**Kick-off: self-driving base with a six-axis robot arm**

A machining group wants to load its machines at night without people. It will take 100 vehicles a year, run them itself and pay for every repair. Its fitters must be able to change one drive of the arm or of the vehicle with hand tools in half a shift.

**Work**
- Parts are 44 mm across and weigh up to 1 kg. Machine fixtures have 45 mm pockets.
- The arm carries 5 kg at the tool flange, tool included. It sets parts down 900 mm above the floor, 450 mm beyond the vehicle's front.
- Parking may be 20 mm out.
- People load parts on board by hand, at 700 to 900 mm. These places bear 140 N together.

**Driving**
- 1.5 m/s on indoor floors, with 5% ramps. Once braking starts on the level, it stops within 0.8 m.
- It turns round in a 1.2 m aisle.
- With the arm parked it is at most 1,050 mm long, 680 mm wide and 1,400 mm high. The site's lift tables allow 160 kg.
- It runs four hours on a charge at a mean 380 W. The site has 24 V chargers.

**Must fit**
- Tools: ISO 9409-1-50-4-M6.
- The arm must also stand on the group's benches: four M8 threads on a 132 mm circle, with two 8 mm dowels on the same circle, midway between threads.

**Safety and surroundings**
- People walk among the vehicles: ISO 3691-4, including the 200 mm test cylinder lying on the floor.
- Any stop button halts driving and handling, even with one fault.
- Coolant mist and splashes: IP54 for the arm.

**Money and making**
Build cost is to be 30,000 euros. We are an automation integrator. No piece may need tooling above 6,000 euros, and two people assemble.

The designer's answer:

## What the aisle and the load ask for

Three cases size the vehicle.

- **Stretched arm.** I budget 8.4 kg for the upper arm, 2.3 kg for the forearm and 2.6 kg for the wrists. With 5 kg acting 1.02 m out, the shoulder holds about 17 + 14 + 22 + 50 = 103 N m.
- **Ramp.** A laden 157 kg on 5%, with 2% rolling resistance, needs 108 N. That is 3.4 N m at each of two 125 mm wheels.
- **Ramp foot.** With trailing casters touching the floor 300 mm ahead of the drive wheels and 316 mm behind them, these must drop 0.05 × 300 × 316 / 616 = 7.7 mm.

## Layout: a step in the cabinet

| Choice | Taken | Rejected, and why |
|---|---|---|
| Steering | Two driven wheels near the middle, four casters: turns in 1.07 m | Steered front wheel, fixed axle 300 mm behind the middle: the front corner sweeps 1.57 m |
| Decks | Arm at 578 mm, parts at 770 mm | All at 770 mm: the parked arm's hose rises from 1,257 to 1,449 mm. All at 578 mm: parts lie near 605 mm, too low for people |
| Cabinet plates | Aluminium, about 23 kg | Steel of equal stiffness: 47 kg, and 167 kg in all |
| Arm | Own joints in two sizes | A complete bought arm would take most of the 30,000 euros |

The arm's axis stands 215 mm behind the front of the base. With fingertips at 900 mm, the wrist is 503 mm above the shoulder. The 425 and 392 mm links then reach √(817² − 503²) + 95 = 739 mm, or 524 mm past the front.

## Keeping the drive wheels on the floor

Each wheel and its gearmotor sit on a 10 mm steel rocker. A spring of about 154 N acts 290 mm from the pivot and the wheel 200 mm from it, so the spring gives 223 N at the wheel. The unit's own weight brings this to about 280 N. The wheel can drop 14 mm and rise 10.5 mm.

The pivot is only 76 mm above the floor. At friction 0.6, braking therefore leaves 280 / (1 + 0.6 × 76/200) = 228 N. Two wheels give 274 N and stop 157 kg from 1.5 m/s in about 0.65 m. The gearmotors give 10 N m continuously and 25 N m at peak.

More spring would unload the casters. With these trailing straight, the vehicle resists 1,403 × 0.203 − 560 × 0.203 = 171 N m sideways. With casters swung 38 mm inboard it resists 139 N m. That covers the held 103 N m, but not the shoulder's 150 N m peak.

## Six joints from two modules

The pockets leave 1 mm of play. A planetary gear with 5 arcminutes of backlash would alone move the tool 1.3 mm at 0.91 m, so I use hollow strain wave gears at 101:1.

| | Base, shoulder, elbow | Three wrists |
|---|---|---|
| Needed | 103 N m | about 12 N m |
| Motor × 101 × 0.75 | 1.9 N m gives 144 | 0.4 N m gives 30 |
| Joint limit, mean / peak | 140 / 150 N m | 14 / 28 N m |

The brake is a sprung pin that drops into a six-armed star on the motor shaft. It catches within 60°/101 = 0.6° at the joint. A rigid pin would shock the gear, so the star slips between two linings: 180 N × 2 × 0.4 × 14 mm = 2 N m, or about 200 N m at the joint.

Modules meet in spigots closed by radial screws under a rubber band. At 150 N m each of eight M4 screws takes 357 N. The 86 × 3 mm upper tube sees about 10 MPa at its thinned ends.

## Wires inside, one hose outside

Power and bus run from board to board through the joints. The wrists leave a 7.4 mm passage. The camera's 5 mm cable and the light's 3.5 mm cable already need 8.5 mm side by side, so the cables of camera, light and height sensor run in a 34 mm corrugated hose. It is fixed at deck and tool and slides through two holders. A loop behind the wrist gives the slack.

## Seeing feet and seeing parts

Two 270° scanners hang at opposite corners and cover all round. Their plane is 195 mm up: 5 mm above the skirts' ledges, 1 mm above the screw heads on them, and 5 mm below the top of the lying cylinder.

A camera on the tool sees 120 × 90 mm from 200 mm. A 44 mm part that is 20 mm out either way spans 84 mm.

## Two packs and one stop

The base runs on 24 V, 40 Ah. The arm's bus takes up to 14 A at 48 V, so it gets its own 25 Ah pack. At a mean 5.5 A that lasts 4.5 hours. A step-up charger on board must fill it from the base's pack while that charges; the lift tables leave 3 kg for it. Its place, its outlet on the base's pack and its cable through the cover have to be worked out. So has the charging time: the base's charge socket is wired for 10 A, at which both packs' 2,160 W h take about nine hours. Both stop buttons act through two channels on base and arm, also with the arm's pack off.

## Making a hundred a year

| Pieces | Material | Process and what it asks |
|---|---|---|
| Chassis | S235 | Laser cut, bent, turned, welded |
| Frame | 6063-T6 | Extruded 30 mm profile, sawn; no welding jig |
| Decks | 6061-T6 | Cut and drilled |
| Top cover | ABS | Vacuum formed, 3° draft; one cheap tool |
| Skirts, end panels | ABS | Cut flat; skirts hot bent once, no tool |
| Housings, elbow | A356 | Cast with cores; seats and holes machined |
| Foot, hubs, tubes, flanges | 6061-T6 | Turned |
| Joint lids | PC-ABS | Moulded, straight pull |
| Hose holders, pendant shells | PA12 | Powder printed, no tool |
| Part nests | Acetal | Milled; 45 mm wells with a 1.5 mm lead-in |

Scanners, gears, motors, gripper, casters, batteries and controllers are bought.

## Building and repairing

The order is chassis with running gear, base electronics and covers, cabinet, then the arm outward from its foot. Joints are finished on the bench. To change one, a fitter pulls the bands, undoes the seams and unplugs the boards. A drive wheel comes off with one M8 screw. Its rocker needs the light strip peeled off the side skirt, the skirt off and a spring compressor, and a new gearmotor also needs the base's bay open, where its cables end. They must end in plugs under the deck instead, so that cabinet and cover stay on. Where a hand can reach such plugs has to be worked out, since the tub round both motors is closed below.

## Check against the brief

| Target | Verdict |
|---|---|
| 5 kg at the flange | Met when held: 103 of the 130 N m that the controller allows, 12 of 14 N m; fast moves to be tested |
| 450 mm beyond the front at 900 mm | Links reach 524 mm; hose in that pose to be tested |
| 1 kg parts, 45 mm pockets, 20 mm parking error | Pads press with 70 N each, so 1 kg at rest needs a friction of only 0.07; the 84 mm fit into the view's 90 mm; placing to be tested |
| Loading height; 140 N | Met: 797 mm, within 700 to 900; about 13 of 6061-T6's 240 MPa if a 100 mm strip of deck takes it all |
| 1.5 m/s, 5% ramp | Met: 3.4 of 10 N m at the gearmotors' rated 229 rpm, which gives 1.5 m/s; slower at a ramp's crest, for the scanners' sake |
| Stop in 0.8 m | About 0.65 m; floor friction to be tested |
| 1.2 m aisle | Met: 1.07 m |
| 1,050 × 680 × 1,400 mm | Met: about 950 × 617 × 1,261 mm over pendant, cable hooks, a caster swung outward and the hose's upper holder |
| 160 kg | Estimated 143 kg, 157 kg laden, both without the arm's charger; to be weighed with it |
| Four hours, 380 W | Arm pack 4.5 hours; base pack 0.9 × 960 / (380 − 264) = 7.4 hours; mean power to be tested |
| 24 V chargers | Met for the base; missed for the arm, which needs a 48 V charger |
| Tool flange, bench pattern | Met: four M6 on 50 mm, 31.5 mm recess, 6 mm pin hole; four 8.5 mm holes on 132 mm, two dowel holes midway. Open: the arm's cable leaves under the foot, so the benches need a hole there or the foot a side outlet; the group must be asked |
| ISO 3691-4, stops, IP54 | ISO 3691-4 missed past a ramp's crest, where the scanners look over the lying cylinder; the rest to be tested |
| Half-shift repair | Missed for a wheel's gearmotor, since cabinet and cover must come off; other drives to be tested |
| 30,000 euros; tooling under 6,000 euros a piece | Not costed; own joints, profile frame, bent skirts and printed pieces serve it. Prices of pieces and tools must be gathered before release |
| Two people assemble | Not shown; lifts and hours to be worked out and tried on the first vehicle |

These weak spots stay open:

- The hose limits motion. Near the ends of travel it bends too tightly and can snag. With wrists 2 and 3 both at their negative ends it is an estimated 110 mm short. Narrower joint limits or a longer hose have to be worked out before release.
- The arm can hit its own vehicle, and the joints have no hard stops. The arm's controller therefore limits each joint and keeps arm and tool clear of the vehicle; only the fingers may dip into the nests. People load parts beside it, so I set the scanners to stop the arm too, before anyone comes within its reach: about 1.2 m from its axis with the tool, 1.2 m more because the scanners see only legs and a hand reaches ahead of them, and as much more as a person walks while it stops.
- At the shoulder's full peak torque a caster swung inboard may lift. The arm's swing also pushes the vehicle sideways at shoulder height, 667 mm up. The arm's controller therefore keeps the shoulder's torque, plus this push times its height, below 130 of the 139 N m. With the stretched arm upright the push adds 0.84 N m to each N m, which leaves the shoulder about 70 N m. Acceleration limits need a test. The brakes slip only at 200 N m, and even from rest the stretched arm drops up to 0.6° onto them, so a sudden grip may lift a caster at any speed. The arm must be slowed until that can't tip the vehicle over; that speed has to be worked out.
- The scan plane passes 1 mm over screw heads and 5 mm under the cylinder's top, so it needs well-set scanners and a flat floor. Past a ramp's crest the floor falls away 40 mm in 0.8 m, and the deck's top at 160 mm bars so low a plane, so the vehicle must creep there. Even then its front edge, 175 mm ahead of the trailing casters, hangs over floor 0.05 × 175 = 9 mm lower, and the plane misses the cylinder. The scanners must hang lower by their tolerance and by the floor's drop as far as the creeping vehicle needs to stop, and skirts and corner bumpers sink further still. But the side skirts' ledges can sink only 9 mm before they meet the caster stems, which end 177 mm up, and the drop at the front edge alone takes that. How ledges, stems and scanners can make room for the rest has to be worked out.
- The base's battery and electronics are reached only with cabinet and cover off. Its fuses therefore reset themselves.

The model below still lacks three changes: the arm's charger, the plugs under the deck and the lower scan plane. Each of them holds up its release, and so do the arm's safe speed, the hose's length or the joint limits, and the missing prices.

design.py (build123d, millimetres) builds the pieces and their assembly, and ends with product, the parts list, where each made piece names the folder of its shop programs. Part 1 of 5:

FILE: design.py
"""Mobile manipulator: differential-drive base, stepped profile cabinet, six-axis cobot arm, camera and gripper."""
import math
from collections import defaultdict, namedtuple
from functools import cache
from types import SimpleNamespace as Sizes

from build123d import *


UP, DOWN = (0, 0, 1), (0, 0, -1)
PITCH = {2.5: 0.45, 3: 0.5, 4: 0.7, 5: 0.8, 6: 1.0, 8: 1.25, 10: 1.5, 12: 1.75}
TAP_DRILL = {2.5: 2.05, 3: 2.5, 4: 3.3, 5: 4.2, 6: 5.0, 8: 6.8, 10: 8.5}
CLEARANCE = {2.5: 2.9, 3: 3.4, 4: 4.5, 5: 5.5, 6: 6.6, 8: 9.0, 10: 11.0, 12: 13.0}
EDGE_BREAK = 0.4  # on the cut edges of plates that are too large to tumble

# ---- Base: chassis
DECK_L, DECK_W, DECK_Z, CHASSIS_T = 790, 480, 155, 5
DECK_TOP = DECK_Z + CHASSIS_T
WAIST_X, WAIST_Y, WALL_T, WALL_TOP = 350, 180, 3, 341
RING_TOP, RING_OUT, RING_IN = WALL_TOP + CHASSIS_T, 20, 15
TUB_L, TUB_W, GROUND_CLEARANCE = 400, 280, 50
BASE_H, BOSS_D, BOSS_NECK, BOSS_H = 352, 30, 22, 26
MOUNTS = [(x, s * y) for x, y in ((-372, 140), (300, 198)) for s in (-1, 1)]
COVER_SCREWS = [(x, y) for x in (-220, 220) for y in (-191, 191)]
GROMMET_HOLE, GROMMET_BORE = 32, 26
DECK_PORTS = [(135, -118), (135, 118), (-326, 0), (326, 0)]
LINK_PORT, LINK_OPENING = (100, 140), 60  # the floor plate's edge stands so far back that the link cables bear on the cover's grommet alone
SCANNER_PORT, CAMERA_PORT, LAMP_PORT_Z, LAMP_PORT_D = (240, 290), (90, 282), 192, 14
AERIAL, AERIAL_Z, AERIAL_HOLE, AERIAL_STUD = (30, 55), 312, 16.4, 10

# ---- Base: running gear
WHEEL_D, WHEEL_W, RIM_D, TRACK, AXLE_X = 125, 32, 105, 445, -30
AXLE_Z = WHEEL_D / 2
CASTER_X, CASTER_Y, TRAIL = 308, 203, 38
AXLE_D, KEY_W, KEY_L, MOTOR_D, MOTOR_L, MOTOR_RISE, GEARBOX_L = 17, 5, 22, 70, 128, 42, 40
# A low pivot far ahead, so that braking takes little load off the wheel.
PIVOT_X, PIVOT_Z, PIVOT_D, BUSH_D = 170, 76, 16, 22
# The wheel drops 14 mm and rises 10.5; the foot or crest of a 5% ramp asks for 7.7, and a 20 mm sill under two casters for 10.3.
ROCKER_Y, ROCKER_T, ROCKER_DROOP, ROCKER_BUMP = 188, 10, 4, 3
# 154 N of spring put 280 N on each drive wheel: enough to stop from 1.5 m/s in 0.65 m, too little to lift a caster at the stretched arm's peak torque.
SPRING_X, SPRING_SEAT, SPRING_D, SPRING_WIRE, SPRING_FREE, SPRING_COILS = -120, 63, 32, 3, 135, 11
SEAT_WASHER, CAP_WASHER = (21, 37, 3), (25, 44, 4)
SPRING_BOTTOM, SPRING_TOP = SPRING_SEAT + SEAT_WASHER[2], DECK_Z - CAP_WASHER[2]
SPRING_L = SPRING_TOP - SPRING_BOTTOM
TONGUE_X, TONGUE_W, TONGUE_ROOT, TONGUE_SLOT, REBOUND_PIN = SPRING_X + 1.5, 12, 18.5, 24, (6, 40)
BUFFER, BUFFER_STUD = (20, 10), 6
GEARBOX_BOLTS = [(x, y) for x in (-22, 22) for y in (25, 58)]

# ---- Base: covers and sensors
BASE_L, BASE_W, BASE_R = 890, 580, 58
COVER_Z, SHOULDER_Z, SHOULDER_W, COVER_T, COVER_DRAFT, COVE_ANGLE = 231, 330, 17, 3, 3, 40
SKIRT_T, SKIRT_R, SKIRT_LIP, SKIRT_Z, ARCH_R = 4, 5, 162, 80, 56
SKIRT_POST, SKIRT_POST_D, SKIRT_WASHER = 26, 13, (15, 1.2)  # 1 N m on a screw presses the ABS with 11 MPa
SKIRT_TOP = DECK_TOP + SKIRT_POST + SKIRT_T
SIDE_SKIRT = Sizes(face=285, start=-339, end=383, belly=175, arch=192, ledge=85, mitres=(36, 48), screws=(-230, 10, 250), inset=70, ports=())
END_SKIRT = Sizes(face=440, start=-228, end=184, belly=85, arch=100, ledge=75, mitres=(41, 30), screws=(-110, 110), inset=55, ports=(-45, 45))
REAR_SKIRT = Sizes(**vars(END_SKIRT) | {"ports": (*END_SKIRT.ports, 0)})
PANEL_HOLE, PORT_Z, INLET_D = 22.3, 120, 16
# The light strips stand deep in the slot, behind the scanners' lines of sight, and cast their violet glow outward on the bare white ledges.
SIDE_LAMP, END_LAMP, LAMP_W, LAMP_H, SIDE_LAMP_INSET, END_LAMP_INSET = 650, 300, 8, 16, 54, 64
# The scanners look over skirts and bumpers, and meet the lying 200 mm test piece of ISO 3691-4.
SCANNER_AT, SCANNER_R, SCANNER_Z, SCAN_PLANE, SCANNER_TOP = (388, 233), 47, 160, 195, 317
SCANNER_SEAT, SCANNER_BOLTS = 36, 15
CAMERA_X, CAMERA_Z, DEPTH_CAMERA, LENS_PITCH, BRACKET_T = 422, 282, (25, 90, 25), 28, 2
BUMPER_R, BUMPER_H = 52, 30
BUMPER_SCREWS = [(-20, 6), (-4, 19)]

# ---- Batteries and electronics: length, width, height, and each socket's kind and place on the top
BATTERY, STRAP_W, STRAP_FOOT, STRAP_X = (300, 180, 140), 30, 26, 95
SOCKETS = {"XT30": (10.6, 5.6), "XT60": (16, 8.6), "XT90": (21.6, 10.6), "SMA": (8.4, 8.4), "MR60": (21, 9), "RJ45": (14, 13.5), "USB-A": (16.5, 8.5), "USB-C": (12.5, 7), "Micro-Fit 2x4": (13.5, 7.5), "Nano-Fit 2x4": (11.5, 7), "Micro-Fit 2x7": (22.5, 7.5), "Micro-Fit 2x9": (28.5, 7.5),
           **{f"pluggable 3.81 {n}": (3.81 * n + 1.4, 11.5) for n in (2, 4, 5, 6, 8, 10)}}
UNITS = {
    "Motor controller": Sizes(size=(110, 120, 30), at=(-238, 85), sockets={"supply": ("XT90", -30, -42), "torque off": ("pluggable 3.81 6", -24, 4), "release": ("pluggable 3.81 2", -44, -19), "right": ("MR60", 30, -42), "left": ("MR60", 30, -14), "right encoder": ("Micro-Fit 2x4", 30, 14), "left encoder": ("Micro-Fit 2x4", 30, 42), "usb": ("USB-C", -30, 42)}),
    "Base computer": Sizes(size=(115, 100, 45), at=(238, 108), sockets={"supply": ("pluggable 3.81 2", -30, -30), "net": ("RJ45", 30, -30), "camera": ("USB-A", 30, 20), "usb": ("USB-A", -30, 20)}),
    "Router": Sizes(size=(110, 70, 28), at=(232, 10), sockets={"supply": ("pluggable 3.81 2", -35, -18), "computer": ("RJ45", 36, -16), "safety": ("RJ45", 8, 16), "link": ("RJ45", -30, 16), "right aerial": ("SMA", -11, -20), "left aerial": ("SMA", -11, 20)}),
    "Safety controller": Sizes(size=(115, 110, 45), at=(238, -95), sockets={"supply": ("pluggable 3.81 2", -38, -38), "signal": ("pluggable 3.81 2", -38, -12), "rear": ("pluggable 3.81 8", -34, 14), "link": ("Micro-Fit 2x9", -34, 40), "front": ("pluggable 3.81 8", 32, 40), "net": ("RJ45", 2, -12), "sonar": ("pluggable 3.81 6", 34, -20),
                                                                            "torque off": ("pluggable 3.81 6", -8, -40), "right speed": ("pluggable 3.81 5", 32, -42), "left speed": ("pluggable 3.81 5", 20, 14), "interlocks": ("pluggable 3.81 4", -19, -12)}),
    "Arm controller": Sizes(size=(451, 168, 150), at=(-276, 0), sockets={"supply": ("XT60", -150, -55), "arm": ("Nano-Fit 2x4", 0, -55), "pendant": ("Micro-Fit 2x7", -45, 20), "link": ("pluggable 3.81 10", 170, -40), "net": ("RJ45", 100, -55)}),
    "Converter": Sizes(size=(135, 98, 38), at=(-100, -150), sockets={"in": ("XT60", 40, -22), "out": ("pluggable 3.81 6", -20, 25)}),
    "Vision computer": Sizes(size=(150, 180, 60), at=(-100, 10), sockets={"supply": ("pluggable 3.81 2", -40, -60), "net": ("RJ45", -30, 60), "camera": ("RJ45", 40, -20), "tool": ("pluggable 3.81 6", 40, -60)}),
    "Network switch": Sizes(size=(110, 70, 28), at=(-100, 160), sockets={"supply": ("pluggable 3.81 2", 10, -20), "vision": ("RJ45", -30, 16), "arm": ("RJ45", 0, 16), "link": ("RJ45", 34, 16)}),
    "Terminal module": Sizes(size=(90, 56, 22), at=(215, 150), sockets={"link": ("Micro-Fit 2x9", -25, -14), "arm": ("pluggable 3.81 10", -20, 14), "stop": ("pluggable 3.81 6", 26, -14), "pilot": ("pluggable 3.81 2", 30, 14)}),
}
FLANGE_W, FLANGE_T, SOCKET_H, BOARD_T = 16, 2, 4, 1.6
POWER_BOARD, POWER_BOARD_AT = (140, 140), (-236, -88)
POWER_BOARD_HOLES = [(x, y) for x in (-64, 64) for y in (-64, 64)] + [(0, 0)]
POWER_PLUGS = {"battery": (50, -48), "signal": (2, 16), "computer": (20, 56), "router": (4, 56), "safety": (-12, 56),
               "right lamp": (-60, -42), "front lamp": (-44, 58), "left lamp": (-60, 50), "rear lamp": (-60, 40)}
STANDOFF, SHORT_STUD, LONG_STUD = 10, 4, 6
TIE_MOUNT = (19, 6)

# ---- Cabinet
REAR_X, STEP_X, FRONT_X, CABINET_W = -421, 30, 435, 500
FLOOR_T, HIGH_T, HIGH_Z, LOW_T, LOW_Z = 10, 8, 770, 12, 578
FLOOR_TOP = BASE_H + FLOOR_T
BAR, SLOT_W, SLOT_LIP, SLOT_ROOM, SLOT_FLOOR, BAR_CORE, POST_R = 30, 8.2, 2.2, 16.5, 6, 6.8, 27  # profile 30 x 30, slot 8
HALF = BAR / 2
RAIL_Y, CROSS_L = CABINET_W / 2 - HALF, CABINET_W - 2 * BAR
HIGH_POST, LOW_POST = HIGH_Z - HIGH_T - FLOOR_TOP, LOW_Z - LOW_T - FLOOR_TOP
HIGH_RAIL, LOW_RAIL = STEP_X - REAR_X - 2 * BAR, FRONT_X - STEP_X - 2 * BAR
POST_X = (REAR_X + HALF, STEP_X - HALF, STEP_X + HALF, FRONT_X - HALF)
CROSS_SCREW_Y = 130
GUSSET, GUSSET_W, GUSSET_T, GUSSET_HOLE, PANEL_SCREW = 30, 26, 4, 20, 10
PANEL_T, PANEL_GAP, LOW_PANEL_SCREW, END_PANEL_T, END_PANEL_GRIP = 2, 1, 12, 8, 5
FAN, FAN_T, FAN_PITCH, FAN_Y = 80, 25, 71.5, -150
FRONT_PORTS = {"Arm charge socket": 130, "Main switch": 180}
RISER_PORT = (175, 596)
PART_D, NEST_PLAY, NEST_LEAD = 44, 1, 1.5  # the part that is handled; its play in the well, and the well's lead-in
NEST, NEST_X, NEST_PITCH, NEST_POCKET, NEST_WELL, NEST_SCREW = (118, 120, 27), -255, 125, (84, 84, 12), (PART_D + NEST_PLAY, 20), 51
HOOK_X, HOOK_W, HOOK_T, HOOK_DROP, HOOK_REACH, HOOK_LIP, HOOK_SCREW = -259, 60, 3, 56, 62, 30, 19
PENDANT_CABLE, COMB, COMB_PITCH, COMB_AXIS = 10, (46, 16, 11.5), 14, 7
PENDANT, PENDANT_R, PENDANT_TILT, PENDANT_AT = (330, 214), 22, 11, (-480, 0, 588)
PENDANT_FACE, PENDANT_HUMP, PENDANT_FOOT, PENDANT_WALL = 7, 42, 32, 2.5
SCREEN, SCREEN_X, PENDANT_STOP, PENDANT_POWER = (246, 176), -24, (133, 10), (133, 62)
PENDANT_SCREW_PITCH, PENDANT_SCREW_Z, PORT_COVER, PORT_COVER_AT = 80, -18, (36, 12), (40, -23)
PENDANT_GLAND, HANGER_W, HANGER_FOOT, HANGER_SHELF, HANGER_TOP = (-115, -19.5), 80, 545, 580, 640
STOP_BOX, STOP_AT, STOP_SEAT, STOP_SEAM, BUTTON_PITCH = (128, 68, 46), (348, -198), (172, 96, 11), 26, 42
CONDUIT_BORE, CONDUIT_D, CONDUIT_AT, CONDUIT_LEAN, CONDUIT_TURN = 25, 34, (229, -160), 38, 25

# ---- Arm
ARM_AT, SHOULDER_H, UPPER_ARM, FOREARM, WRIST_OFFSET, FLANGE_REACH = (230, 0), 89.2, 425, 392.25, 109.15, 82.3
ARM_TURN, ARM_LEAN, FOREARM_RISE = -2, -0.5, 5.5
RATIO, RIM_ANGLE, GASKET_T, GASKET_GAP, BAND_T, BAND_GRIP = 101, 22, 3, 2, 1.5, 0.6
# Joint modules. z runs from the output seam toward the lid; the branch points along +x. Torque: the gear's limit on average, and the joint's peak.
LARGE = Sizes(
    name="Large", r=59, start=5, branch_z=66, branch_l=70, rim=38, lid_top=59, lid_tilt=14, lid_r=54, lid_edge=8, lid_wall=2.5, standoff=16, pillars=(20, 10, 20),
    seat_r=57, seat_l=10.5, socket_r=52.5, spigot_l=10, spigot_bore=46.5, flange=3, web=2, seam_z=5.4, seam_n=8, screw=4, seam_l=10,
    gear_r=55, spline_r=42.5, cup_r=31.5, spline_z=4, ring_z=14, gear_z=36, ring_pcr=51, spline_pcr=38.5, gear_n=12, ring_l=30, hub_l=16,
    bearing=(25, 37, 7), race=28.8, front_z=37.8, bulkhead=43, stator_r=42.5, gap_r=26.5, stack_z=48, stack=22, end_turn=4, rotor_bore=32,
    room_r=54.5, shield_z=75, shield_pcr=48.5, shield_screw=5, tube=(19, 16), ring_seat=18, seal=(22, 28, 4), boss=(17, 6), dowel=(5, 10), star_r=25, star_t=3, coil=(24, 14), magnet_r=15, disc_r=20,
    retainer_t=1.5, clutch_r=16, clutch_spring=2.4, circlip=(22.9, 1.2, 3), ties=(15.5, 22),
    board_r=50, board_flat=41, pillar_r=43, torque=(140, 150), branch_plug=(32.5, 12), tube_plug=(30, -8), wrist_plug=(20, 14), motor_plug=(30.5, -24), brake_plug=(-26, 25))
SMALL = Sizes(
    name="Small", r=38, start=4, branch_z=47.65, branch_l=47, rim=24.5, lid_top=50, lid_tilt=6, lid_r=34, lid_edge=6, lid_wall=2, standoff=14, pillars=(15, 15, 15),
    seat_r=36, seat_l=8.4, socket_r=32.5, spigot_l=8, spigot_bore=27.5, flange=2, web=1.5, seam_z=4.3, seam_n=6, screw=3, seam_l=8,
    gear_r=35, spline_r=25, cup_r=17.8, spline_z=3, ring_z=9, gear_z=23, ring_pcr=32, spline_pcr=22, gear_n=8, ring_l=20, hub_l=10,
    bearing=(17, 26, 5), race=19.9, front_z=24.8, bulkhead=28.5, stator_r=25, gap_r=15, stack_z=32.5, stack=14, end_turn=3, rotor_bore=21,
    room_r=33.5, shield_z=50.5, shield_pcr=29.2, shield_screw=4, tube=(12, 10), ring_seat=11.4, seal=(15, 21, 3), boss=(13, 4.5), dowel=(4, 8), star_r=15, star_t=2, coil=(15, 10), magnet_r=10.5, disc_r=14.5,
    retainer_t=1, clutch_r=11, clutch_spring=1.6, circlip=(15.2, 1, 2.2), ties=(15.5, 15.5),
    board_r=31, board_flat=25, pillar_r=25.5, torque=(14, 28), branch_plug=(16, 11), tube_plug=(-17.5, 2), motor_plug=(20.25, -9), brake_plug=(-17, 12))
SHIELD_T, SHIELD_LIP, WAVE_GAP, SHIELD_NOTCH = 5, 1.5, 0.8, 16
# Under the board: the output's magnet ring with its gaps to the board and to what turns with the motor; the AEDR-8710 head and its working gap to the code disc.
MAGNET_GAP, MAGNET_T, RUNNING_GAP, ENCODER_HEAD, CODE_GAP, ENCODER_ANGLE = 2.2, 1.5, 1, (3.95, 3.4, 0.95), 0.75, 135
STAR_LIFT, STAR_ARMS, STAR_ROOT, STAR_PLAY, BRAKE_PIN, BRAKE_STROKE = 2.2, 6, 0.75, 30, 3, 3
# The star slips between two linings, at friction 0.4: 180 N give 2 N m in the large joints, twice what the loaded shoulder asks, and 55 N give 0.4 N m in the small.
LINING_T, PRESSURE_PLATE_T, SHAFT_FLAT = 0.5, 0.8, 0.6
DOWEL_PLAY, DOWEL_FLOAT = 0.03, 0.5  # of a seam's dowel in its slot, across and along
GUIDE_WALL, GUIDE_RIM, GUIDE_W, GUIDE_ARCH, GUIDE_EYE = 1.3, 1.5, 4, 11, (1.6, 3)
PILLAR_ANGLES, SHIELD_ANGLES, BRAKE_ANGLE = (60, 180, 300), (80, 160, 200, 280), 120
FOOT_D, FOOT_T, FOOT_PCD, FOOT_HOLE, FOOT_DOWEL = 149, 9, 132, 8.5, 8
FOOT_H = SHOULDER_H - LARGE.branch_z
UPPER_TUBE, UPPER_SEAT, UPPER_GRIP = (86, 3), 85.6, 16
FORE_TUBE, FORE_SEAT, FORE_GRIP, BOND_LINE = (75, 2.5), 70.4, 20, 0.08
UPPER_L = UPPER_ARM - 2 * LARGE.branch_l
BEND_REACH, BEND_WALL, BEND_COLLAR, BEND_FULL = 85, 5, 3, 0.6
BEND_DROP = LARGE.branch_l - WRIST_OFFSET + SMALL.branch_z + SMALL.branch_l
FORE_L = FOREARM - BEND_REACH - SMALL.branch_l - 2 * SMALL.flange
FLANGE_L, FLANGE_D, FLANGE_PCD, FLANGE_RECESS, FLANGE_PIN = FLANGE_REACH - SMALL.branch_z, 63, 50, 31.5, 6  # ISO 9409-1-50-4-M6
FLANGE_STEP, FLANGE_ROOM, TOOL_SOCKET_Z, TOOL_BOARD_R, TOOL_BOARD_SCREW, TOOL_STANDOFF = 28, (30, 21), -14.5, 27, 21.5, 3
TOOL_PINS = ("AI2", "AI3", "DI1", "DI0", "TOOL_24V", "DO1", "DO0", "GND")
HOLDER_REACH, HOLDER_D, HOLDER_W, STRAP_BAND, UPPER_HOLDER_AT, FORE_HOLDER_AT = 120, 70, 38, (7.6, 1.4), 136, 170
# The conduit is fixed at its two ends only. It slides and turns in both holders, so every joint draws on the loop behind the wrist.
HOLDER_THROAT, HOLDER_MOUTH, HOLDER_GATE = CONDUIT_D + 6, CONDUIT_D + 20, CONDUIT_D - 4
LATCH, LATCH_SCREW, LATCH_TURN = (48, 20, 3), 20, {"Upper": 40, "Fore": 0}
LUG_REACH, LUG_T, STRAP_HEAD, TETHER_LEAN, TETHER_TWIST = 54, 14, (7, 12), 10, -15
BARB = 1  # reaches into a groove of the conduit

# ---- Tool: z = 0 at the flange face
TOOL_PLATE_D, TOOL_PLATE_T, TOOL_PILOT, POST_D, POST_L, POST_FLANGE = 88, 6, 4, 20, 79, (66, 8)
TOOL_PILOT_D = FLANGE_RECESS - 0.1
GRIPPER, GRIPPER_BOLT, GRIPPER_WEB, JAW, JAW_Y, STROKE, FINGER_L = (56, 62, 65), (21, 8), 23, (18, 16, 10), 22, 10, 38
# The pads open to 52 mm and close to 32, for the 44 mm parts that the nests hold.
OPENING, FINGER_T, FINGER_PAD = PART_D + 8, 5, (18, 22, 2)
GRIPPER_Z = -TOOL_PLATE_T - POST_L
PINION_R, RACK_Z, RACK = 6, 6.2, 3
BRACKET, BRACKET_X = (18, 40, 135), -81
CAMERA, CAMERA_TOP, LENS, FOCUS_RING, RING_LIGHT = (29, 29, 42), -50, (27, 46), (2, 15), (84, 32, 16)
CAMERA_AXIS = BRACKET_X - BRACKET[0] / 2 - CAMERA[0] / 2
CAMERA_SOCKET, PLUG_LOCK = Pos(CAMERA_AXIS, 0, CAMERA_TOP), 20
SENSOR, SENSOR_TOP = (56, 22, 82), -90
CLAMP_AT, CLAMP_TILT, CLAMP_W, CLAMP_TOP, CLAMP_TAB = (-121, 14), 12, 54, 22, 8  # low enough to pass under the wrist's housings
CLAMP_BACK, CLAMP_JAW, CLAMP_CHIN, CLAMP_SLIT, CLAMP_BOLT = 29, 37, 27, 2, (26, 13)


# ================================================================ Features that many pieces share
Drilling = namedtuple("Drilling", "at along d depth tap tap_depth sink ream counterbore pitch", defaults=(0, 0, 0, 0, None, 0))


def polar(r, angle, *rest):
    return (r * math.cos(math.radians(angle)), r * math.sin(math.radians(angle)), *rest)


def spaced(n, first=0.5):
    return [360 * (k + first) / n for k in range(n)]


def tapped(at, along, m, depth):
    return Drilling(at, along, TAP_DRILL[m], depth + 3 * PITCH[m], m, depth)


def tapped_through(at, along, m, thickness):
    return tapped(at, along, m, thickness + 2.5 * PITCH[m])


def clear(at, along, m, thickness, counterbore=None):
    return Drilling(at, along, CLEARANCE[m], thickness + 1, counterbore=counterbore)


def sunk(at, along, m, thickness):
    """For an ISO 10642 head, which lies 0.2 below the face."""
    return Drilling(at, along, CLEARANCE[m], thickness + 1, sink=2.24 * m + 0.4)


def reamed(at, along, d, depth):
    return Drilling(at, along, round(d) - 0.2, depth, ream=d)


def mouth(hole, lift=0.0):
    """The place of a screw's head over a hole."""
    return Plane(Vector(hole.at) - Vector(hole.along) * lift, z_dir=-Vector(hole.along)).location


def drill(holes):
    """Cuts a list of holes, with their threads, countersinks, counterbores and drill points."""
    cutters = []
    for h in holes:
        r = (h.ream or h.d) / 2
        top = h.tap / 2 or r
        side = [(top, 0)]
        if h.sink:
            side = [(h.sink / 2 + 1, 1), (top, top - h.sink / 2)]
        if h.counterbore:
            side = [(h.counterbore[0] / 2, 0), (h.counterbore[0] / 2, -h.counterbore[1]), (top, -h.counterbore[1])]
        if h.tap:
            side += [(top, -h.tap_depth), (r, -h.tap_depth)]
        section = [(0, side[0][1]), *side, (r, -h.depth), (0, -h.depth - 0.6 * r)]
        cutters.append(mouth(h) * Solid.revolve(Face(Wire.make_polygon([(x, 0, z) for x, z in section])), 360, Axis.Z))
    add(cutters, mode=Mode.SUBTRACT)


def chamfered(points):
    """An outline whose corners (u, v, c) are broken by c."""
    out = []
    for k, p in enumerate(points):
        if len(p) == 2:
            out.append(p)
            continue
        for q in (points[k - 1], points[(k + 1) % len(points)]):
            share = p[2] / math.dist(p[:2], q[:2])
            out.append((p[0] + (q[0] - p[0]) * share, p[1] + (q[1] - p[1]) * share))
    return out


def outline(points):
    """A sketch whose corners (u, v, r) are rounded by r."""
    with BuildSketch() as s:
        Polygon(*[p[:2] for p in points], align=None)
        for u, v, r in (p for p in points if len(p) == 3):
            fillet(s.vertices().sort_by_distance((u, v, 0))[0], r)
    return s.sketch


def turn(profile, at=Location(), mode=Mode.ADD):
    """Revolves a profile of (radius, z) about the z axis of a place."""
    revolve(at * (Plane.XZ * outline(chamfered(profile))), Axis(at), mode=mode)


def ring(inner, outer, z0, z1):
    return [(inner, z0), (outer, z0), (outer, z1), (inner, z1)]


def slab(sketch, z0, z1, plane=Plane.XY, mode=Mode.ADD):
    extrude(plane.offset(z0) * sketch, z1 - z0, dir=plane.z_dir, mode=mode)


def block(x0, x1, y0, y1, z0, z1, r=0, mode=Mode.ADD):
    slab(outline([(x, y, r) if r else (x, y) for x, y in ((x0, y0), (x1, y0), (x1, y1), (x0, y1))]), z0, z1, mode=mode)


def turned_piece(profile, holes=()):
    with BuildPart() as p:
        turn(profile)
        if holes:
            drill(holes)
    return p.part


def rims(p, plane=Plane.XY):
    return [e for face in p.faces().filter_by(plane) for e in face.outer_wire().edges()]


def plate_piece(sketch, thickness, holes=(), edge=0):
    with BuildPart() as p:
        extrude(sketch, thickness, dir=UP)
        if edge:
            chamfer(rims(p), edge)
        if holes:
            drill(holes)
    return p.part


def bent_section(line, t, r):
    """The section of a strip t thick, bent square at inner radius r along a middle line."""
    ways = [(Vector(b) - Vector(a)).normalized() for a, b in zip(line, line[1:])]
    lefts = [Vector(-w.Y, w.X) for w in ways]
    sides = []
    for hand in (1, -1):
        side = [tuple(Vector(line[0]) + lefts[0] * hand * t / 2)[:2]]
        for k in range(1, len(ways)):
            inner = ways[k - 1].cross(ways[k]).Z * hand > 0
            side.append((*tuple(Vector(line[k]) + (lefts[k - 1] + lefts[k]) * hand * t / 2)[:2], r if inner else r + t))
        sides.append(side + [tuple(Vector(line[-1]) + lefts[-1] * hand * t / 2)[:2]])
    return outline(sides[0] + sides[1][::-1])


def hexagon(across):
    return outline([polar(across / math.sqrt(3), a) for a in spaced(6, 0)])


# ================================================================ Standard parts
CAP_HEAD = {2.5: (4.5, 2), 3: (5.5, 2.5), 4: (7, 3), 5: (8.5, 4), 6: (10, 5), 8: (13, 6)}
BUTTON_HEAD = {3: 5.7, 4: 7.6, 5: 9.5, 6: 10.5, 8: 14}
SMALL_KEY = {3: 2, 4: 2.5, 5: 3, 6: 4, 8: 5, 10: 6}


def make_cap_screw(m, length):
    head, key = CAP_HEAD[m]
    with BuildPart() as p:
        turn([(0, -length), (m / 2, -length, 0.1 * m), (m / 2, 0), (head / 2, 0), (head / 2, m, 0.1 * m), (0, m)])
        slab(hexagon(key), 0.45 * m, m, mode=Mode.SUBTRACT)
    return p.part


def make_button_screw(m, length):
    r, h = BUTTON_HEAD[m] / 2, 0.55 * m
    with BuildPart() as p:
        turn([(0, -length), (m / 2, -length, 0.1 * m), (m / 2, 0), (r, 0), (r, 0.15 * h), (0.85 * r, 0.55 * h), (0.5 * r, h), (0, h)])
        slab(hexagon(SMALL_KEY[m]), 0.35 * h, h, mode=Mode.SUBTRACT)
    return p.part


def make_sunk_screw(m, length):
    with BuildPart() as p:
        turn([(0, -length), (m / 2, -length, 0.1 * m), (m / 2, -0.62 * m), (1.12 * m, 0), (0, 0)])
        slab(hexagon(SMALL_KEY[m]), -0.44 * m, 0, mode=Mode.SUBTRACT)
    return p.part


def make_tapping_screw(length=9.5):
    return turned_piece([(0, -length), (0.3, -length), (1.45, 2.3 - length), (1.45, 0), (2.75, 0), (2.75, 2.4, 1), (0, 2.4)])


def make_standoff(m, length, stud):
    """Hexagon standoff with a stud below and a thread above."""
    with BuildPart() as p:
        slab(hexagon({3: 5.5, 5: 8}[m]), 0, length)
        turn(ring(0, m / 2, -stud, 0))
        turn(ring(0, m / 2, length - min(length - 2, 3 * m), length), mode=Mode.SUBTRACT)
    return p.part


def make_round_standoff():
    r = SKIRT_POST_D / 2
    with BuildPart() as p:
        turn([(0, -LONG_STUD), (2.5, -LONG_STUD, 0.5), (2.5, 0), (r, 0), (r, SKIRT_POST), (2.5, SKIRT_POST), (2.5, SKIRT_POST / 2), (0, SKIRT_POST / 2)])
        with Locations(*[(0, s * r, SKIRT_POST / 2) for s in (-1, 1)]):
            Box(SKIRT_POST_D, 2, 8, mode=Mode.SUBTRACT)
    return p.part


def make_washer_screw():
    with BuildPart() as p:
        add(make_button_screw(5, 12))
        turn(ring(0, SKIRT_WASHER[0] / 2, -SKIRT_WASHER[1], 0))
    return p.part


def make_dowel(d, length):
    return turned_piece([(0, 0), (d / 2, 0, d / 10), (d / 2, length, d / 10), (0, length)])


def make_seam_dowel(d, length):
    """z = 0 is its outer end, where a puller screws in; that thread is drawn as a plain hole"""
    return turned_piece([(0, -length), (d / 2, -length, d / 10), (d / 2, 0, 0.2), (d / 4, 0), (d / 4, -d), (0, -d)])


def make_washer(bore, outside, thickness):
    return turned_piece(ring(bore / 2, outside / 2, 0, thickness))


def make_nut(m, across, height, collar=0):
    with BuildPart() as p:
        slab(hexagon(across), 0, height)
        if collar:
            turn([(0, height), (0.47 * across, height), (0.4 * across, height + collar), (0, height + collar)])
        turn(ring(0, m / 2, 0, height + collar), mode=Mode.SUBTRACT)
    return p.part


def make_gland():
    """M16 x 1.5, closed on a 10 mm cable."""
    with BuildPart() as p:
        turn([(0, -8), (8, -8), (8, 0), (7.6, 0), (7.6, 5.5), (10.6, 5.5), (10.6, 19), (7.6, 25), (0, 25)])
        slab(hexagon(19), 0, 3.5)
        turn(ring(0, 5, -8, 25), mode=Mode.SUBTRACT)
    return p.part


def make_grommet(hole, bore, sheet):
    lip = hole / 2 + (2 if hole > 20 else 1.2)
    return turned_piece([(bore / 2, -2, 1), (lip, -2), (lip, 0), (hole / 2, 0), (hole / 2, sheet), (lip, sheet), (lip, sheet + 2), (bore / 2, sheet + 2, 1)])


def make_tie_mount():
    """A self-adhesive pad with a bridge for a cable tie; the bundle runs along x."""
    half, top = TIE_MOUNT[0] / 2, TIE_MOUNT[1]
    with BuildPart() as p:
        block(-half, half, -half, half, 0, 1.5, r=3)
        block(-5, 5, -3, 3, 0, top)
        block(-3, 3, -3, 3, 1.5, top - 1.5, mode=Mode.SUBTRACT)
    return p.part


# ================================================================ Arm: joint modules
def branch(j):
    """The seam at the end of a housing's branch; z points out of it."""
    return Pos(j.branch_l, 0, j.branch_z) * Rot(0, 90, 0)


def rim(j, lift=0.0):
    """The slanted face between housing and lid."""
    return Plane(Pos(0, 0, j.branch_z + j.rim) * Rot(0, -RIM_ANGLE, 0)).offset(lift)


def moved(holes, at):
    return [h._replace(at=tuple((at * Pos(h.at)).position), along=tuple((at * Pos(h.along)).position - at.position)) for h in holes]


def shield_top(j):
    return j.shield_z + SHIELD_T


def board_z(j):
    return shield_top(j) + j.standoff


def rear_bearing_z(j):
    return shield_top(j) - j.bearing[2]


def front_lip(j):
    """The floor of the front bearing's sliding seat, on which its wave spring lies."""
    return j.front_z - WAVE_GAP


def shaft_top(j):
    return board_z(j) - MAGNET_GAP - MAGNET_T - RUNNING_GAP


def clutch_levels(j):
    """The undersides of the slip clutch's parts, from the rear bearing upward."""
    star = shield_top(j) + STAR_LIFT
    plate = star + j.star_t + LINING_T
    return Sizes(linings=(star - LINING_T, star + j.star_t), star=star, plate=plate, spring=plate + PRESSURE_PLATE_T, circlip=plate + PRESSURE_PLATE_T + j.clutch_spring)


def pillar_tops(j):
    """Where the lid's three bosses stand on their pillars, which set the gasket's squeeze."""
    return [Pos(polar(j.pillar_r, a, board_z(j) + BOARD_T + length)) for a, length in zip(PILLAR_ANGLES, j.pillars)]


def seam_screws(j):
    """The ring of seam screws, which the band covers. Their cones take the seam's torque: 360 N a screw in a large joint at its peak."""
    return [sunk(polar(j.seat_r, a, -j.seam_z), polar(-1, a, 0), j.screw, j.seat_r - j.socket_r) for a in spaced(j.seam_n)]


def seam_dowel(j):
    """Between two screws a dowel, tight in the socket, clocks the seam"""
    return reamed((-j.seat_r, 0, -j.seam_z), (1, 0, 0), j.dowel[0] - 0.02, j.seat_r - j.socket_r + 2)


def socket_holes(j):
    return seam_screws(j) + [seam_dowel(j)]


def spigot_holes(j):
    return [tapped_through(polar(j.socket_r, a, -j.seam_z), polar(-1, a, 0), j.screw, j.socket_r - j.spigot_bore) for a in spaced(j.seam_n)]


def dowel_slot(j):
    """Open to the spigot's tip, so that the dowel bears on its flanks only and the seam's faces butt"""
    return Sizes(width=j.dowel[0] + DOWEL_PLAY, floor=j.dowel[0] / 2 + DOWEL_FLOAT - j.seam_z)


def spigot_piece(j, profile, holes=()):
    slot = dowel_slot(j)
    with BuildPart() as p:
        turn(profile)
        block(-j.seat_r, 1 - j.spigot_bore, -slot.width / 2, slot.width / 2, -j.spigot_l, slot.floor, mode=Mode.SUBTRACT)
        drill([*holes, *spigot_holes(j)])
    return p.part


def socket_profile(j):
    """From the band's shoulder, over the end face, to the bottom of the bore."""
    return [(j.seat_r, -j.seat_l), (j.seat_r, 0), (j.socket_r, 0, 0.4), (j.socket_r, -j.seat_l)]


def spigot_profile(j):
    """From the inside of the spigot's tip to the top of the band's seat; 0.08 of play in the socket."""
    return [(j.spigot_bore, -j.spigot_l), (j.socket_r - 0.04, -j.spigot_l, 0.5), (j.socket_r - 0.04, 0), (j.seat_r, 0), (j.seat_r, j.flange)]


def gear_holes(j):
    return [tapped(polar(j.ring_pcr, a, j.gear_z), UP, j.screw, 2.4 * j.screw) for a in spaced(j.gear_n)]


def shield_seat_holes(j):
    return [tapped(polar(j.shield_pcr, a, j.shield_z), DOWN, j.shield_screw, 8.5) for a in SHIELD_ANGLES]


def housing_bores(j):
    """Gear seat, bearing lip and seat, room for the end turns, stator seat, and the room under the lid."""
    seat, top = j.bearing[1] / 2, j.branch_z + 2 * j.r
    return [(0, j.start), (j.gear_r + 0.4, j.start), (j.gear_r, j.start + 0.4), (j.gear_r, j.gear_z), (seat - 1.5, j.gear_z), (seat - 1.5, front_lip(j)),
            (seat, front_lip(j)), (seat, j.bulkhead, 0.4), (j.stator_r - 1, j.bulkhead), (j.stator_r - 1, j.stack_z), (j.stator_r, j.stack_z),
            (j.stator_r, j.shield_z, 0.4), (j.room_r, j.shield_z), (j.room_r, top), (0, top)]


def branch_room(j, length):
    """The cored way from the branch, past the gear and the stator, to the board."""
    gear_top, sleeve, low, high = j.gear_z + 4 * j.screw, j.stator_r + 4.5, j.branch_z - j.r, j.branch_z + j.r
    with BuildPart() as p:
        turn(ring(0, j.socket_r - 2, -j.branch_l, length - j.branch_l), branch(j))
        slab(outline([(j.r, low), (length, low), (length, high), (0, high), (0, j.shield_z + 3), (sleeve, j.shield_z + 3, 3), (sleeve, gear_top, 3), (j.r, gear_top, 3)]),
             -j.r, j.r, Plane.XZ, Mode.INTERSECT)
    return p.part


def housing(j):
    with BuildPart() as p:
        turn(ring(0, j.r, j.start, j.branch_z + 2 * j.r), Rot(0, 0, 180))
        turn([(0, -j.branch_l), (j.seat_r + BAND_T, -j.branch_l), (j.seat_r + BAND_T, -j.seat_l), *socket_profile(j), (0, -j.seat_l)], branch(j))
        split(bisect_by=rim(j), keep=Keep.BOTTOM)
        turn(housing_bores(j), Rot(0, 0, 180), Mode.SUBTRACT)
        add(branch_room(j, j.branch_l), mode=Mode.SUBTRACT)
        drill(gear_holes(j) + shield_seat_holes(j) + moved(socket_holes(j), branch(j)))
    return p.part


def slanted_circle(r, z, angle):
    """The ellipse in which a slanted plane cuts a cylinder."""
    with BuildSketch(Plane(Pos(0, 0, z) * Rot(0, -angle, 0))) as s:
        Ellipse(r / math.cos(math.radians(angle)), r)
    return s.sketch


def lid_body(j, wall=0.0):
    """The lid's outer form, or with a wall the room inside it."""
    rim_z = j.branch_z + j.rim + GASKET_GAP / math.cos(math.radians(RIM_ANGLE))
    with BuildPart() as p:
        loft([slanted_circle(j.r - wall, rim_z - 0.2 * wall, RIM_ANGLE), slanted_circle(j.lid_r - 0.85 * wall, j.branch_z + j.lid_top - wall, j.lid_tilt)], ruled=True)
        fillet(p.faces().filter_by(GeomType.PLANE).sort_by(Axis.Z)[-1].edges(), j.lid_edge - wall)
    return p.part


def lid_wells(j):
    """The drafted wells and holes of the three lid screws."""
    well = turned_piece([(0, 0), (1.7, 0), (1.75, j.lid_wall), (3.2, j.lid_wall), (3.2 + 0.025 * 40, j.lid_wall + 40), (0, j.lid_wall + 40)])
    return [at * well for at in pillar_tops(j)]


def lid_room(j):
    boss = 3 + 0.8 * j.lid_wall
    with BuildPart() as p:
        add(lid_body(j, j.lid_wall))
        for at in pillar_tops(j):
            turn([(0, 0), (boss, 0, 0.6), (boss + 0.025 * 40, 40), (0, 40)], at, Mode.SUBTRACT)
    return p.part


def lid(j):
    with BuildPart() as p:
        add(lid_body(j))
        add(lid_room(j), mode=Mode.SUBTRACT)
        add(lid_wells(j), mode=Mode.SUBTRACT)
    return p.part


def gasket_sketch(j):
    with BuildSketch() as s:
        Ellipse((j.r - 0.4) / math.cos(math.radians(RIM_ANGLE)), j.r - 0.4)
        Ellipse(j.room_r / math.cos(math.radians(RIM_ANGLE)), j.room_r, mode=Mode.SUBTRACT)
    return s.sketch


def seal_z(j):
    return j.spline_z - j.seal[2]


def hub_profile(j, web):
    """The output hub: a register for the circular spline, a lip inside the housing, the shaft seal's pocket, and a boss with the cable tube's seat."""
    lip, bore, (boss, drop) = j.spline_z + 2.2, j.tube[0] / 2 - 0.25, j.boss
    return [*spigot_profile(j), (j.gear_r - 0.4, j.flange), (j.gear_r - 0.4, lip, 0.4), (j.spline_r + 0.01, lip, 0.4), (j.spline_r + 0.01, j.spline_z),
            (j.seal[1] / 2, j.spline_z, 0.4), (j.seal[1] / 2, seal_z(j)), (bore, seal_z(j), 0.3), (bore, -drop), *[(boss, -drop), (boss, -web)] * (web < drop), (j.spigot_bore, -web)]


def shaft_seal(j):
    """Its lip runs on the motor shaft's nose and keeps the gear's grease out of the hollow shaft and off the encoders"""
    lip, rim, h = j.seal[0] / 2, j.seal[1] / 2 + 0.04, j.seal[2]
    return turned_piece([(lip + 0.6, 0), (rim, 0, 0.3), (rim, h), (rim - 1.2, h), (rim - 1.2, 1), (lip + 1.2, 1), (lip + 0.8, h - 0.4), (lip, h - 0.4), (lip, h - 0.9)])


def hub_holes(j):
    return [clear(polar(j.spline_pcr, a, -j.web), UP, j.screw, j.web + j.spline_z) for a in spaced(j.gear_n)]


def cable_tube_profile(j):
    """Pressed into the hub, 0.06 tight; it carries the output encoder's ring back to the board, on a shoulder."""
    outer, inner, foot, top = j.tube[0] / 2, j.tube[1] / 2, -j.boss[1], board_z(j) - MAGNET_GAP
    return [(inner, foot, 0.2), (outer - 0.22, foot, 0.3), (outer - 0.22, seal_z(j)), (outer, seal_z(j)), (outer, top - MAGNET_T), (j.ring_seat / 2, top - MAGNET_T), (j.ring_seat / 2, top, 0.2), (inner, top, 0.3)]


def shaft_end(j):
    """Radius of the seats of wave generator, brake star and code disc."""
    return j.bearing[0] / 2 - 0.5


def shaft_profile(j):
    bore, end, seat, shoulder, rotor = j.tube[0] / 2 + 0.5, shaft_end(j) + 0.015, j.bearing[0] / 2 + 0.004, j.race / 2 - 0.1, j.rotor_bore / 2 - 0.02
    front, rear, collar, top = j.front_z + j.bearing[2], rear_bearing_z(j), clutch_levels(j).linings[0] - 0.1, shaft_top(j)
    nose = seal_z(j) + 0.6
    return [(bore, nose), (j.seal[0] / 2, nose, 0.5), (j.seal[0] / 2, j.spline_z + 1), (end, j.spline_z + 1, 0.3), (end, j.ring_z), (seat, j.ring_z, 0.2), (seat, front), (shoulder, front), (shoulder, front + 1),
            (rotor + 1.5, front + 1), (rotor + 1.5, j.stack_z), (rotor, j.stack_z), (rotor, rear - 1, 0.3), (shoulder, rear - 1), (shoulder, rear), (seat, rear),
            (seat, collar, 0.2), (shaft_end(j) - 0.03, collar), (shaft_end(j) - 0.03, top, 0.3), (bore, top)]


def circlip_groove(j):
    """DIN 471: the radius of its floor, and its two flanks."""
    z = clutch_levels(j).circlip
    return j.circlip[0] / 2, z - 0.1, z + j.circlip[1]


def shaft_flats(j):
    """Two flats key the clutch's pressure plate: their distance from the axis, and their foot."""
    return shaft_end(j) - SHAFT_FLAT, clutch_levels(j).linings[1]


def motor_shaft(j):
    (floor, *flanks), (flat, foot), r = circlip_groove(j), shaft_flats(j), shaft_end(j)
    with BuildPart() as p:
        turn(shaft_profile(j))
        turn(ring(floor, r, *flanks), mode=Mode.SUBTRACT)
        for s in (-1, 1):
            block(-r, r, *sorted((s * flat, s * r)), foot, shaft_top(j), mode=Mode.SUBTRACT)
    return p.part


def shield_profile(j):
    """The end shield: a spigot in the stator's bore, and a seat in which lip and retainer hold the rear bearing both ways."""
    seat, top, floor = j.bearing[1] / 2 + 0.005, shield_top(j), rear_bearing_z(j)
    return [(seat - 1.5, floor - SHIELD_LIP, 0.3), (seat + 2, floor - SHIELD_LIP), (seat + 2, j.shield_z - 0.9), (j.stator_r - 0.015, j.shield_z - 0.9), (j.stator_r - 0.015, j.shield_z),
            (j.room_r - 0.4, j.shield_z), (j.room_r - 0.4, top, 0.3), (seat, top, 0.3), (seat, floor), (seat - 1.5, floor)]


def retainer_screws(j):
    return [polar(j.star_r + 3.5, a) for a in PILLAR_ANGLES]


def retainer_sketch(j):
    """Lies on the rear bearing's outer ring and takes the wave generator's thrust; its flats clear the solenoid and the motor leads."""
    with BuildSketch() as s:
        Circle(j.star_r + 6.5)
        RegularPolygon(j.star_r + 1, 3, major_radius=False, rotation=PILLAR_ANGLES[0], mode=Mode.INTERSECT)
        Circle(j.clutch_r + 0.7, mode=Mode.SUBTRACT)
        with Locations(*retainer_screws(j)):
            Circle(CLEARANCE[2.5] / 2, mode=Mode.SUBTRACT)
    return s.sketch


def coil_screws(j):
    return [(j.star_r + 1.5 + j.coil[0] / 3, s * (j.coil[1] / 2 + 2.8)) for s in (-1, 1)]


def shield_holes(j):
    top = shield_top(j)
    return ([clear(polar(j.shield_pcr, a, top), DOWN, j.shield_screw, SHIELD_T) for a in SHIELD_ANGLES]
            + [tapped_through(polar(j.pillar_r, a, top), DOWN, 3, SHIELD_T + 1) for a in PILLAR_ANGLES]
            + [tapped_through((x, y, top), DOWN, 2.5, SHIELD_T + 1) for x, y in retainer_screws(j)]
            + moved([tapped_through((x, y, top), DOWN, 2.5, SHIELD_T + 1) for x, y in coil_screws(j)], Rot(0, 0, BRAKE_ANGLE)))


def shield_notch(j):
    """The way of the motor leads."""
    x, half = j.stator_r - 8, SHIELD_NOTCH / 2
    return outline([(x, -half, 3.5), (j.r + 8, -half), (j.r + 8, half), (x, half, 3.5)])


def shield(j):
    with BuildPart() as p:
        turn(shield_profile(j))
        slab(shield_notch(j), j.shield_z - 2, shield_top(j), mode=Mode.SUBTRACT)
        drill(shield_holes(j))
    return p.part


def star_sketch(j, bore):
    """The brake's star wheel. A flank that meets the pin lies along its side, so it can't push the pin back.
    It runs free on the shaft between the clutch's linings, and slips before the gear is overloaded."""
    root, apex = STAR_ROOT * j.star_r, -BRAKE_PIN / 2 / math.sin(math.radians(STAR_PLAY / 2))
    with BuildSketch() as notch:
        with Locations((apex, 0)):
            Polygon((0, 0), *(polar(2 * j.star_r, s * STAR_PLAY / 2) for s in (-1, 1)), align=None)
        Circle(root, mode=Mode.SUBTRACT)
        fillet([v for v in notch.vertices() if v.X < root - 0.1], 0.6)
    with BuildSketch() as s:
        Circle(j.star_r)
        with PolarLocations(0, STAR_ARMS):
            add(notch.sketch, mode=Mode.SUBTRACT)
        Circle(bore, mode=Mode.SUBTRACT)
    return s.sketch


def collar_profile(j):
    """The clutch's fixed face. It is pressed onto the shaft, 0.05 tight, against the rear bearing's inner ring."""
    bore, boss, low, high = j.bearing[0] / 2 - 0.02, j.race / 2 - 0.1, shield_top(j), clutch_levels(j).linings[0]
    return [(bore, low, 0.1), (boss, low), (boss, low + 0.5), (j.clutch_r, low + 0.5), (j.clutch_r, high), (bore, high)]


def pressure_plate_sketch(j):
    with BuildSketch() as bore:
        Circle(shaft_end(j) + 0.1)
        Rectangle(2 * j.clutch_r, 2 * shaft_flats(j)[0] + 0.2, mode=Mode.INTERSECT)
    with BuildSketch() as s:
        Circle(j.clutch_r)
        add(bore.sketch, mode=Mode.SUBTRACT)
    return s.sketch


def clutch_ring(j, thickness):
    return turned_piece(ring(shaft_end(j) + 0.15, j.clutch_r, 0, thickness))


def circlip(j):
    # Drawn evenly wide and without its eyes
    bore, thickness, width = j.circlip
    with BuildPart() as p:
        turn(ring(bore / 2, bore / 2 + width, 0, thickness))
        block(-1, 1, 0, bore, 0, thickness, mode=Mode.SUBTRACT)
    return p.part


def pin_mouth(j):
    """Where the pin leaves its solenoid; z points away from the star."""
    return Pos(j.star_r + 1.5, 0, STAR_LIFT + j.star_t / 2) * Rot(0, 90, 0)


def brake_pin(j):
    """Drawn powered. Without power the solenoid's spring pushes it between the star's arms."""
    return turned_piece([(0, -1), (BRAKE_PIN / 2, -1, 0.3), (BRAKE_PIN / 2, j.coil[0] - 3), (0, j.coil[0] - 3)])


def solenoid(j):
    x0, (length, width) = j.star_r + 1.5, j.coil
    x, y = coil_screws(j)[1]
    with BuildPart() as p:
        block(x0, x0 + length, -width / 2, width / 2, 0, 7, r=1)
        block(x - 3, x + 3, -y - 2.6, y + 2.6, 0, 1.5, r=2)
        turn(ring(0, BRAKE_PIN / 2 + 0.03, 0, length - 3), pin_mouth(j), Mode.SUBTRACT)
        drill([clear((u, v, 1.5), DOWN, 2.5, 1.5) for u, v in coil_screws(j)])
    return p.part


def roller_track(j, gap):
    """The vee of the crossed roller bearing, between the gear's two rings."""
    r, z = j.spline_r + gap, (j.ring_z + j.gear_z - 3) / 2
    return [(r, z - 3), (r + 3, z), (r, z + 3)]


def flexspline(j):
    """Outer bearing ring with the hat-shaped flexspline."""
    inner, cup = j.spline_r + 0.05, j.cup_r
    return turned_piece([(j.gear_r, j.ring_z), (j.gear_r, j.gear_z, 0.4), (inner, j.gear_z), (inner, j.gear_z - 1.4), (cup - 0.6, j.gear_z - 1.4), (cup - 0.6, j.spline_z + 1),
                         (cup, j.spline_z + 1), (cup, j.gear_z - 2), (inner, j.gear_z - 2), *roller_track(j, 0.05)[::-1], (inner, j.ring_z)],
                        [clear(polar(j.ring_pcr, a, j.ring_z), UP, j.screw, j.gear_z - j.ring_z) for a in spaced(j.gear_n)])


def spline_holes(j):
    return [tapped(polar(j.spline_pcr, a, j.spline_z), UP, j.screw, 3 * j.screw) for a in spaced(j.gear_n)]


def circular_spline(j):
    """Circular spline with the inner bearing ring: the gear's output."""
    return turned_piece([(j.cup_r + 0.05, j.spline_z), (j.spline_r, j.spline_z, 0.5), *roller_track(j, 0), (j.spline_r, j.gear_z - 3), (j.cup_r + 1.2, j.gear_z - 3),
                         (j.cup_r + 1.2, j.ring_z), (j.cup_r + 0.05, j.ring_z)], spline_holes(j))


def wave_generator(j):
    bore, race, z0, z1 = shaft_end(j), j.cup_r - 0.65, j.spline_z + 1, j.ring_z
    return turned_piece([(bore, z0), (race, z0, 0.3), (race, z1, 0.3), (race - 4, z1), (race - 4, z1 - 1.5), (bore + 2.5, z1 - 1.5), (bore + 2.5, z1), (bore, z1, 0.15)])


def ball_row(j, play=0.0):
    with BuildSketch(Plane.XZ) as s:
        with Locations(((j.bearing[0] + j.bearing[1]) / 4, j.bearing[2] / 2)):
            Circle(j.bearing[2] / 4 + play)
    return s.sketch

def bearing_inner(j):
    with BuildPart() as p:
        turn([(j.bearing[0] / 2, 0, 0.3), (j.race / 2, 0), (j.race / 2, j.bearing[2]), (j.bearing[0] / 2, j.bearing[2], 0.3)])
        revolve(ball_row(j, 0.03), Axis.Z, mode=Mode.SUBTRACT)
    return p.part


def bearing_outer(j):
    """The outer ring with the row of balls."""
    with BuildPart() as p:
        turn([(j.race / 2 + 0.25, 0), (j.bearing[1] / 2, 0, 0.3), (j.bearing[1] / 2, j.bearing[2], 0.3), (j.race / 2 + 0.25, j.bearing[2])])
        revolve(ball_row(j), Axis.Z)
    return p.part


def stator(j):
    r, turns = j.stator_r - 0.02, j.end_turn
    return turned_piece([(j.gap_r, 0), (j.gap_r + 1, 0), (j.gap_r + 1, -turns, 1.2), (r - 2, -turns, 1.2), (r - 2, 0), (r, 0), (r, j.stack), (r - 2, j.stack),
                         (r - 2, j.stack + turns - 0.6, 1.2), (j.gap_r + 1, j.stack + turns - 0.6, 1.2), (j.gap_r + 1, j.stack), (j.gap_r, j.stack)])


def rotor(j):
    return turned_piece([(j.rotor_bore / 2, 0, 0.4), (j.gap_r - 0.4, 0), (j.gap_r - 0.4, j.stack), (j.rotor_bore / 2, j.stack)])


def code_disc(j):
    """Its hub stands on the circlip; it is dished round the output's magnet ring, and its track and index mark lie at the head's working gap."""
    z0, bore, dish, track = circlip_groove(j)[2], shaft_end(j), j.magnet_r + RUNNING_GAP, board_z(j) - ENCODER_HEAD[2] - CODE_GAP
    return turned_piece([(bore, z0), (dish + 1, z0), (dish + 1, track - 1), (j.disc_r, track - 1), (j.disc_r, track), (dish, track), (dish, shaft_top(j)), (bore, shaft_top(j))])


def magnet_ring(j):
    top = board_z(j) - MAGNET_GAP
    return turned_piece(ring(j.ring_seat / 2 + 0.02, j.magnet_r, top - MAGNET_T, top))


def slide_ring_profile(j):
    return ring(j.gear_r - 0.35, j.r - 0.2, j.flange, j.start - 0.15)


def band_profile(j):
    """Stretched over the seam screws."""
    return ring(j.seat_r - BAND_GRIP, j.seat_r + BAND_T, -j.seat_l, j.flange)


def drive_board_sketch(j):
    with BuildSketch() as s:
        Circle(j.board_r)
        with Locations((j.board_flat, 0)):
            Rectangle(j.r, 2 * j.r, align=(Align.MIN, Align.CENTER), mode=Mode.SUBTRACT)
        with Locations(polar(j.board_r, BRAKE_ANGLE + 28)):
            Circle(4, mode=Mode.SUBTRACT)
        Circle(j.tube[1] / 2, mode=Mode.SUBTRACT)
        with Locations(*[polar(j.pillar_r, a) for a in PILLAR_ANGLES]):
            Circle(1.6, mode=Mode.SUBTRACT)
    return s.sketch


def guide_masts(j):
    """The faces of the cable guide against which the tube's and the branch's wires are tied."""
    return j.tube[1] / 2 - GUIDE_WALL + 0.3, j.board_flat + 2


def cable_guide(j):
    """A rounded bush keeps the bus off the board's edge and the turning cable tube; an arch over the board's parts, with two eyes for ties,
    takes the twist before it reaches the plugs. Its outer leg lies on the board's flat. z = 0 is the top of the board"""
    hole, (inner, outer), low, edge = j.tube[1] / 2, guide_masts(j), -BOARD_T - 1, j.board_flat
    with BuildPart() as p:
        revolve(Plane.XZ * outline([(hole - GUIDE_WALL, low, 0.8), (hole - 0.1, low), (hole - 0.1, 0), (hole + GUIDE_RIM, 0), (hole + GUIDE_RIM, 2), (hole - GUIDE_WALL, 2, 1.5)]), Axis.Z)
        slab(outline([(inner, 0), (inner + 2.2, 0), (inner + 2.2, GUIDE_ARCH, 2), (edge - GUIDE_RIM, GUIDE_ARCH, 1), (edge - GUIDE_RIM, 0), (edge + 0.15, 0), (edge + 0.15, low), (outer, low, 1),
                      (outer, j.ties[1] + 3.5, 1.5), (inner, j.ties[0] + 3, 1.5)]), -GUIDE_W / 2, GUIDE_W / 2, Plane.XZ)
        with Locations((inner + 3, 0, j.ties[0]), (outer - 3, 0, j.ties[1])):
            Box(GUIDE_EYE[0], GUIDE_W, GUIDE_EYE[1], mode=Mode.SUBTRACT)
    return p.part


def make_large_housing():
    return housing(LARGE)


def make_small_housing():
    return housing(SMALL)


def make_large_lid():
    return lid(LARGE)


def make_small_lid():
    return lid(SMALL)


def make_large_gasket():
    return plate_piece(gasket_sketch(LARGE), GASKET_T)


def make_small_gasket():
    return plate_piece(gasket_sketch(SMALL), GASKET_T)


def make_large_hub():
    return spigot_piece(LARGE, hub_profile(LARGE, LARGE.web), hub_holes(LARGE))


def make_small_hub():
    return spigot_piece(SMALL, hub_profile(SMALL, SMALL.web), hub_holes(SMALL))


def make_large_cable_tube():
    return turned_piece(cable_tube_profile(LARGE))


def make_small_cable_tube():
    return turned_piece(cable_tube_profile(SMALL))


def make_large_motor_shaft():
    return motor_shaft(LARGE)


def make_small_motor_shaft():
    return motor_shaft(SMALL)


def make_large_end_shield():
    return shield(LARGE)


def make_small_end_shield():
    return shield(SMALL)


def make_large_brake_star():
    return plate_piece(star_sketch(LARGE, shaft_end(LARGE)), LARGE.star_t)


def make_small_brake_star():
    return plate_piece(star_sketch(SMALL, shaft_end(SMALL)), SMALL.star_t)


def make_large_bearing_retainer():
    return plate_piece(retainer_sketch(LARGE), LARGE.retainer_t)


def make_small_bearing_retainer():
    return plate_piece(retainer_sketch(SMALL), SMALL.retainer_t)


def make_large_clutch_collar():
    return turned_piece(collar_profile(LARGE))


def make_small_clutch_collar():
    return turned_piece(collar_profile(SMALL))


def make_large_pressure_plate():
    return plate_piece(pressure_plate_sketch(LARGE), PRESSURE_PLATE_T)


def make_small_pressure_plate():
    return plate_piece(pressure_plate_sketch(SMALL), PRESSURE_PLATE_T)


def make_large_cable_guide():
    return cable_guide(LARGE)


def make_small_cable_guide():
    return cable_guide(SMALL)


def make_large_slide_ring():
    return turned_piece(slide_ring_profile(LARGE))


def make_small_slide_ring():
    return turned_piece(slide_ring_profile(SMALL))


def make_large_band():
    return turned_piece(band_profile(LARGE))


def make_small_band():
    return turned_piece(band_profile(SMALL))


def make_large_drive_board():
    return plate_piece(drive_board_sketch(LARGE), BOARD_T)


def make_small_drive_board():
    return plate_piece(drive_board_sketch(SMALL), BOARD_T)


# ================================================================ Arm: foot, tubes, elbow bend, tool flange
FOOT_PROFILE = [(50, -FOOT_H), (FOOT_D / 2, -FOOT_H, 0.5), (FOOT_D / 2, FOOT_T - FOOT_H, 1.5), (LARGE.r - 0.5, FOOT_T - FOOT_H), (LARGE.r - 0.5, -LARGE.seat_l),
                *socket_profile(LARGE), (50, -LARGE.seat_l)]
FOOT_BOLTS = [Drilling(polar(FOOT_PCD / 2, a, FOOT_T - FOOT_H), DOWN, FOOT_HOLE, FOOT_T + 1) for a in spaced(4)]
FOOT_DOWELS = [reamed(polar(FOOT_PCD / 2, a, FOOT_T - FOOT_H), DOWN, FOOT_DOWEL + 0.05, FOOT_T + 2) for a in (0, 180)]
UPPER_FLANGE_PROFILE = [*spigot_profile(LARGE), (LARGE.r - 1, LARGE.flange), (LARGE.r - 1, LARGE.flange + 2), (UPPER_TUBE[0] / 2 + 2.5, UPPER_GRIP - 1.5), (UPPER_TUBE[0] / 2 + 2.5, UPPER_GRIP, 0.5),
                        (UPPER_SEAT / 2 + BOND_LINE, UPPER_GRIP, 0.5), (UPPER_SEAT / 2 + BOND_LINE, 0), (39, 0), (39, -LARGE.web), (LARGE.spigot_bore, -LARGE.web)]
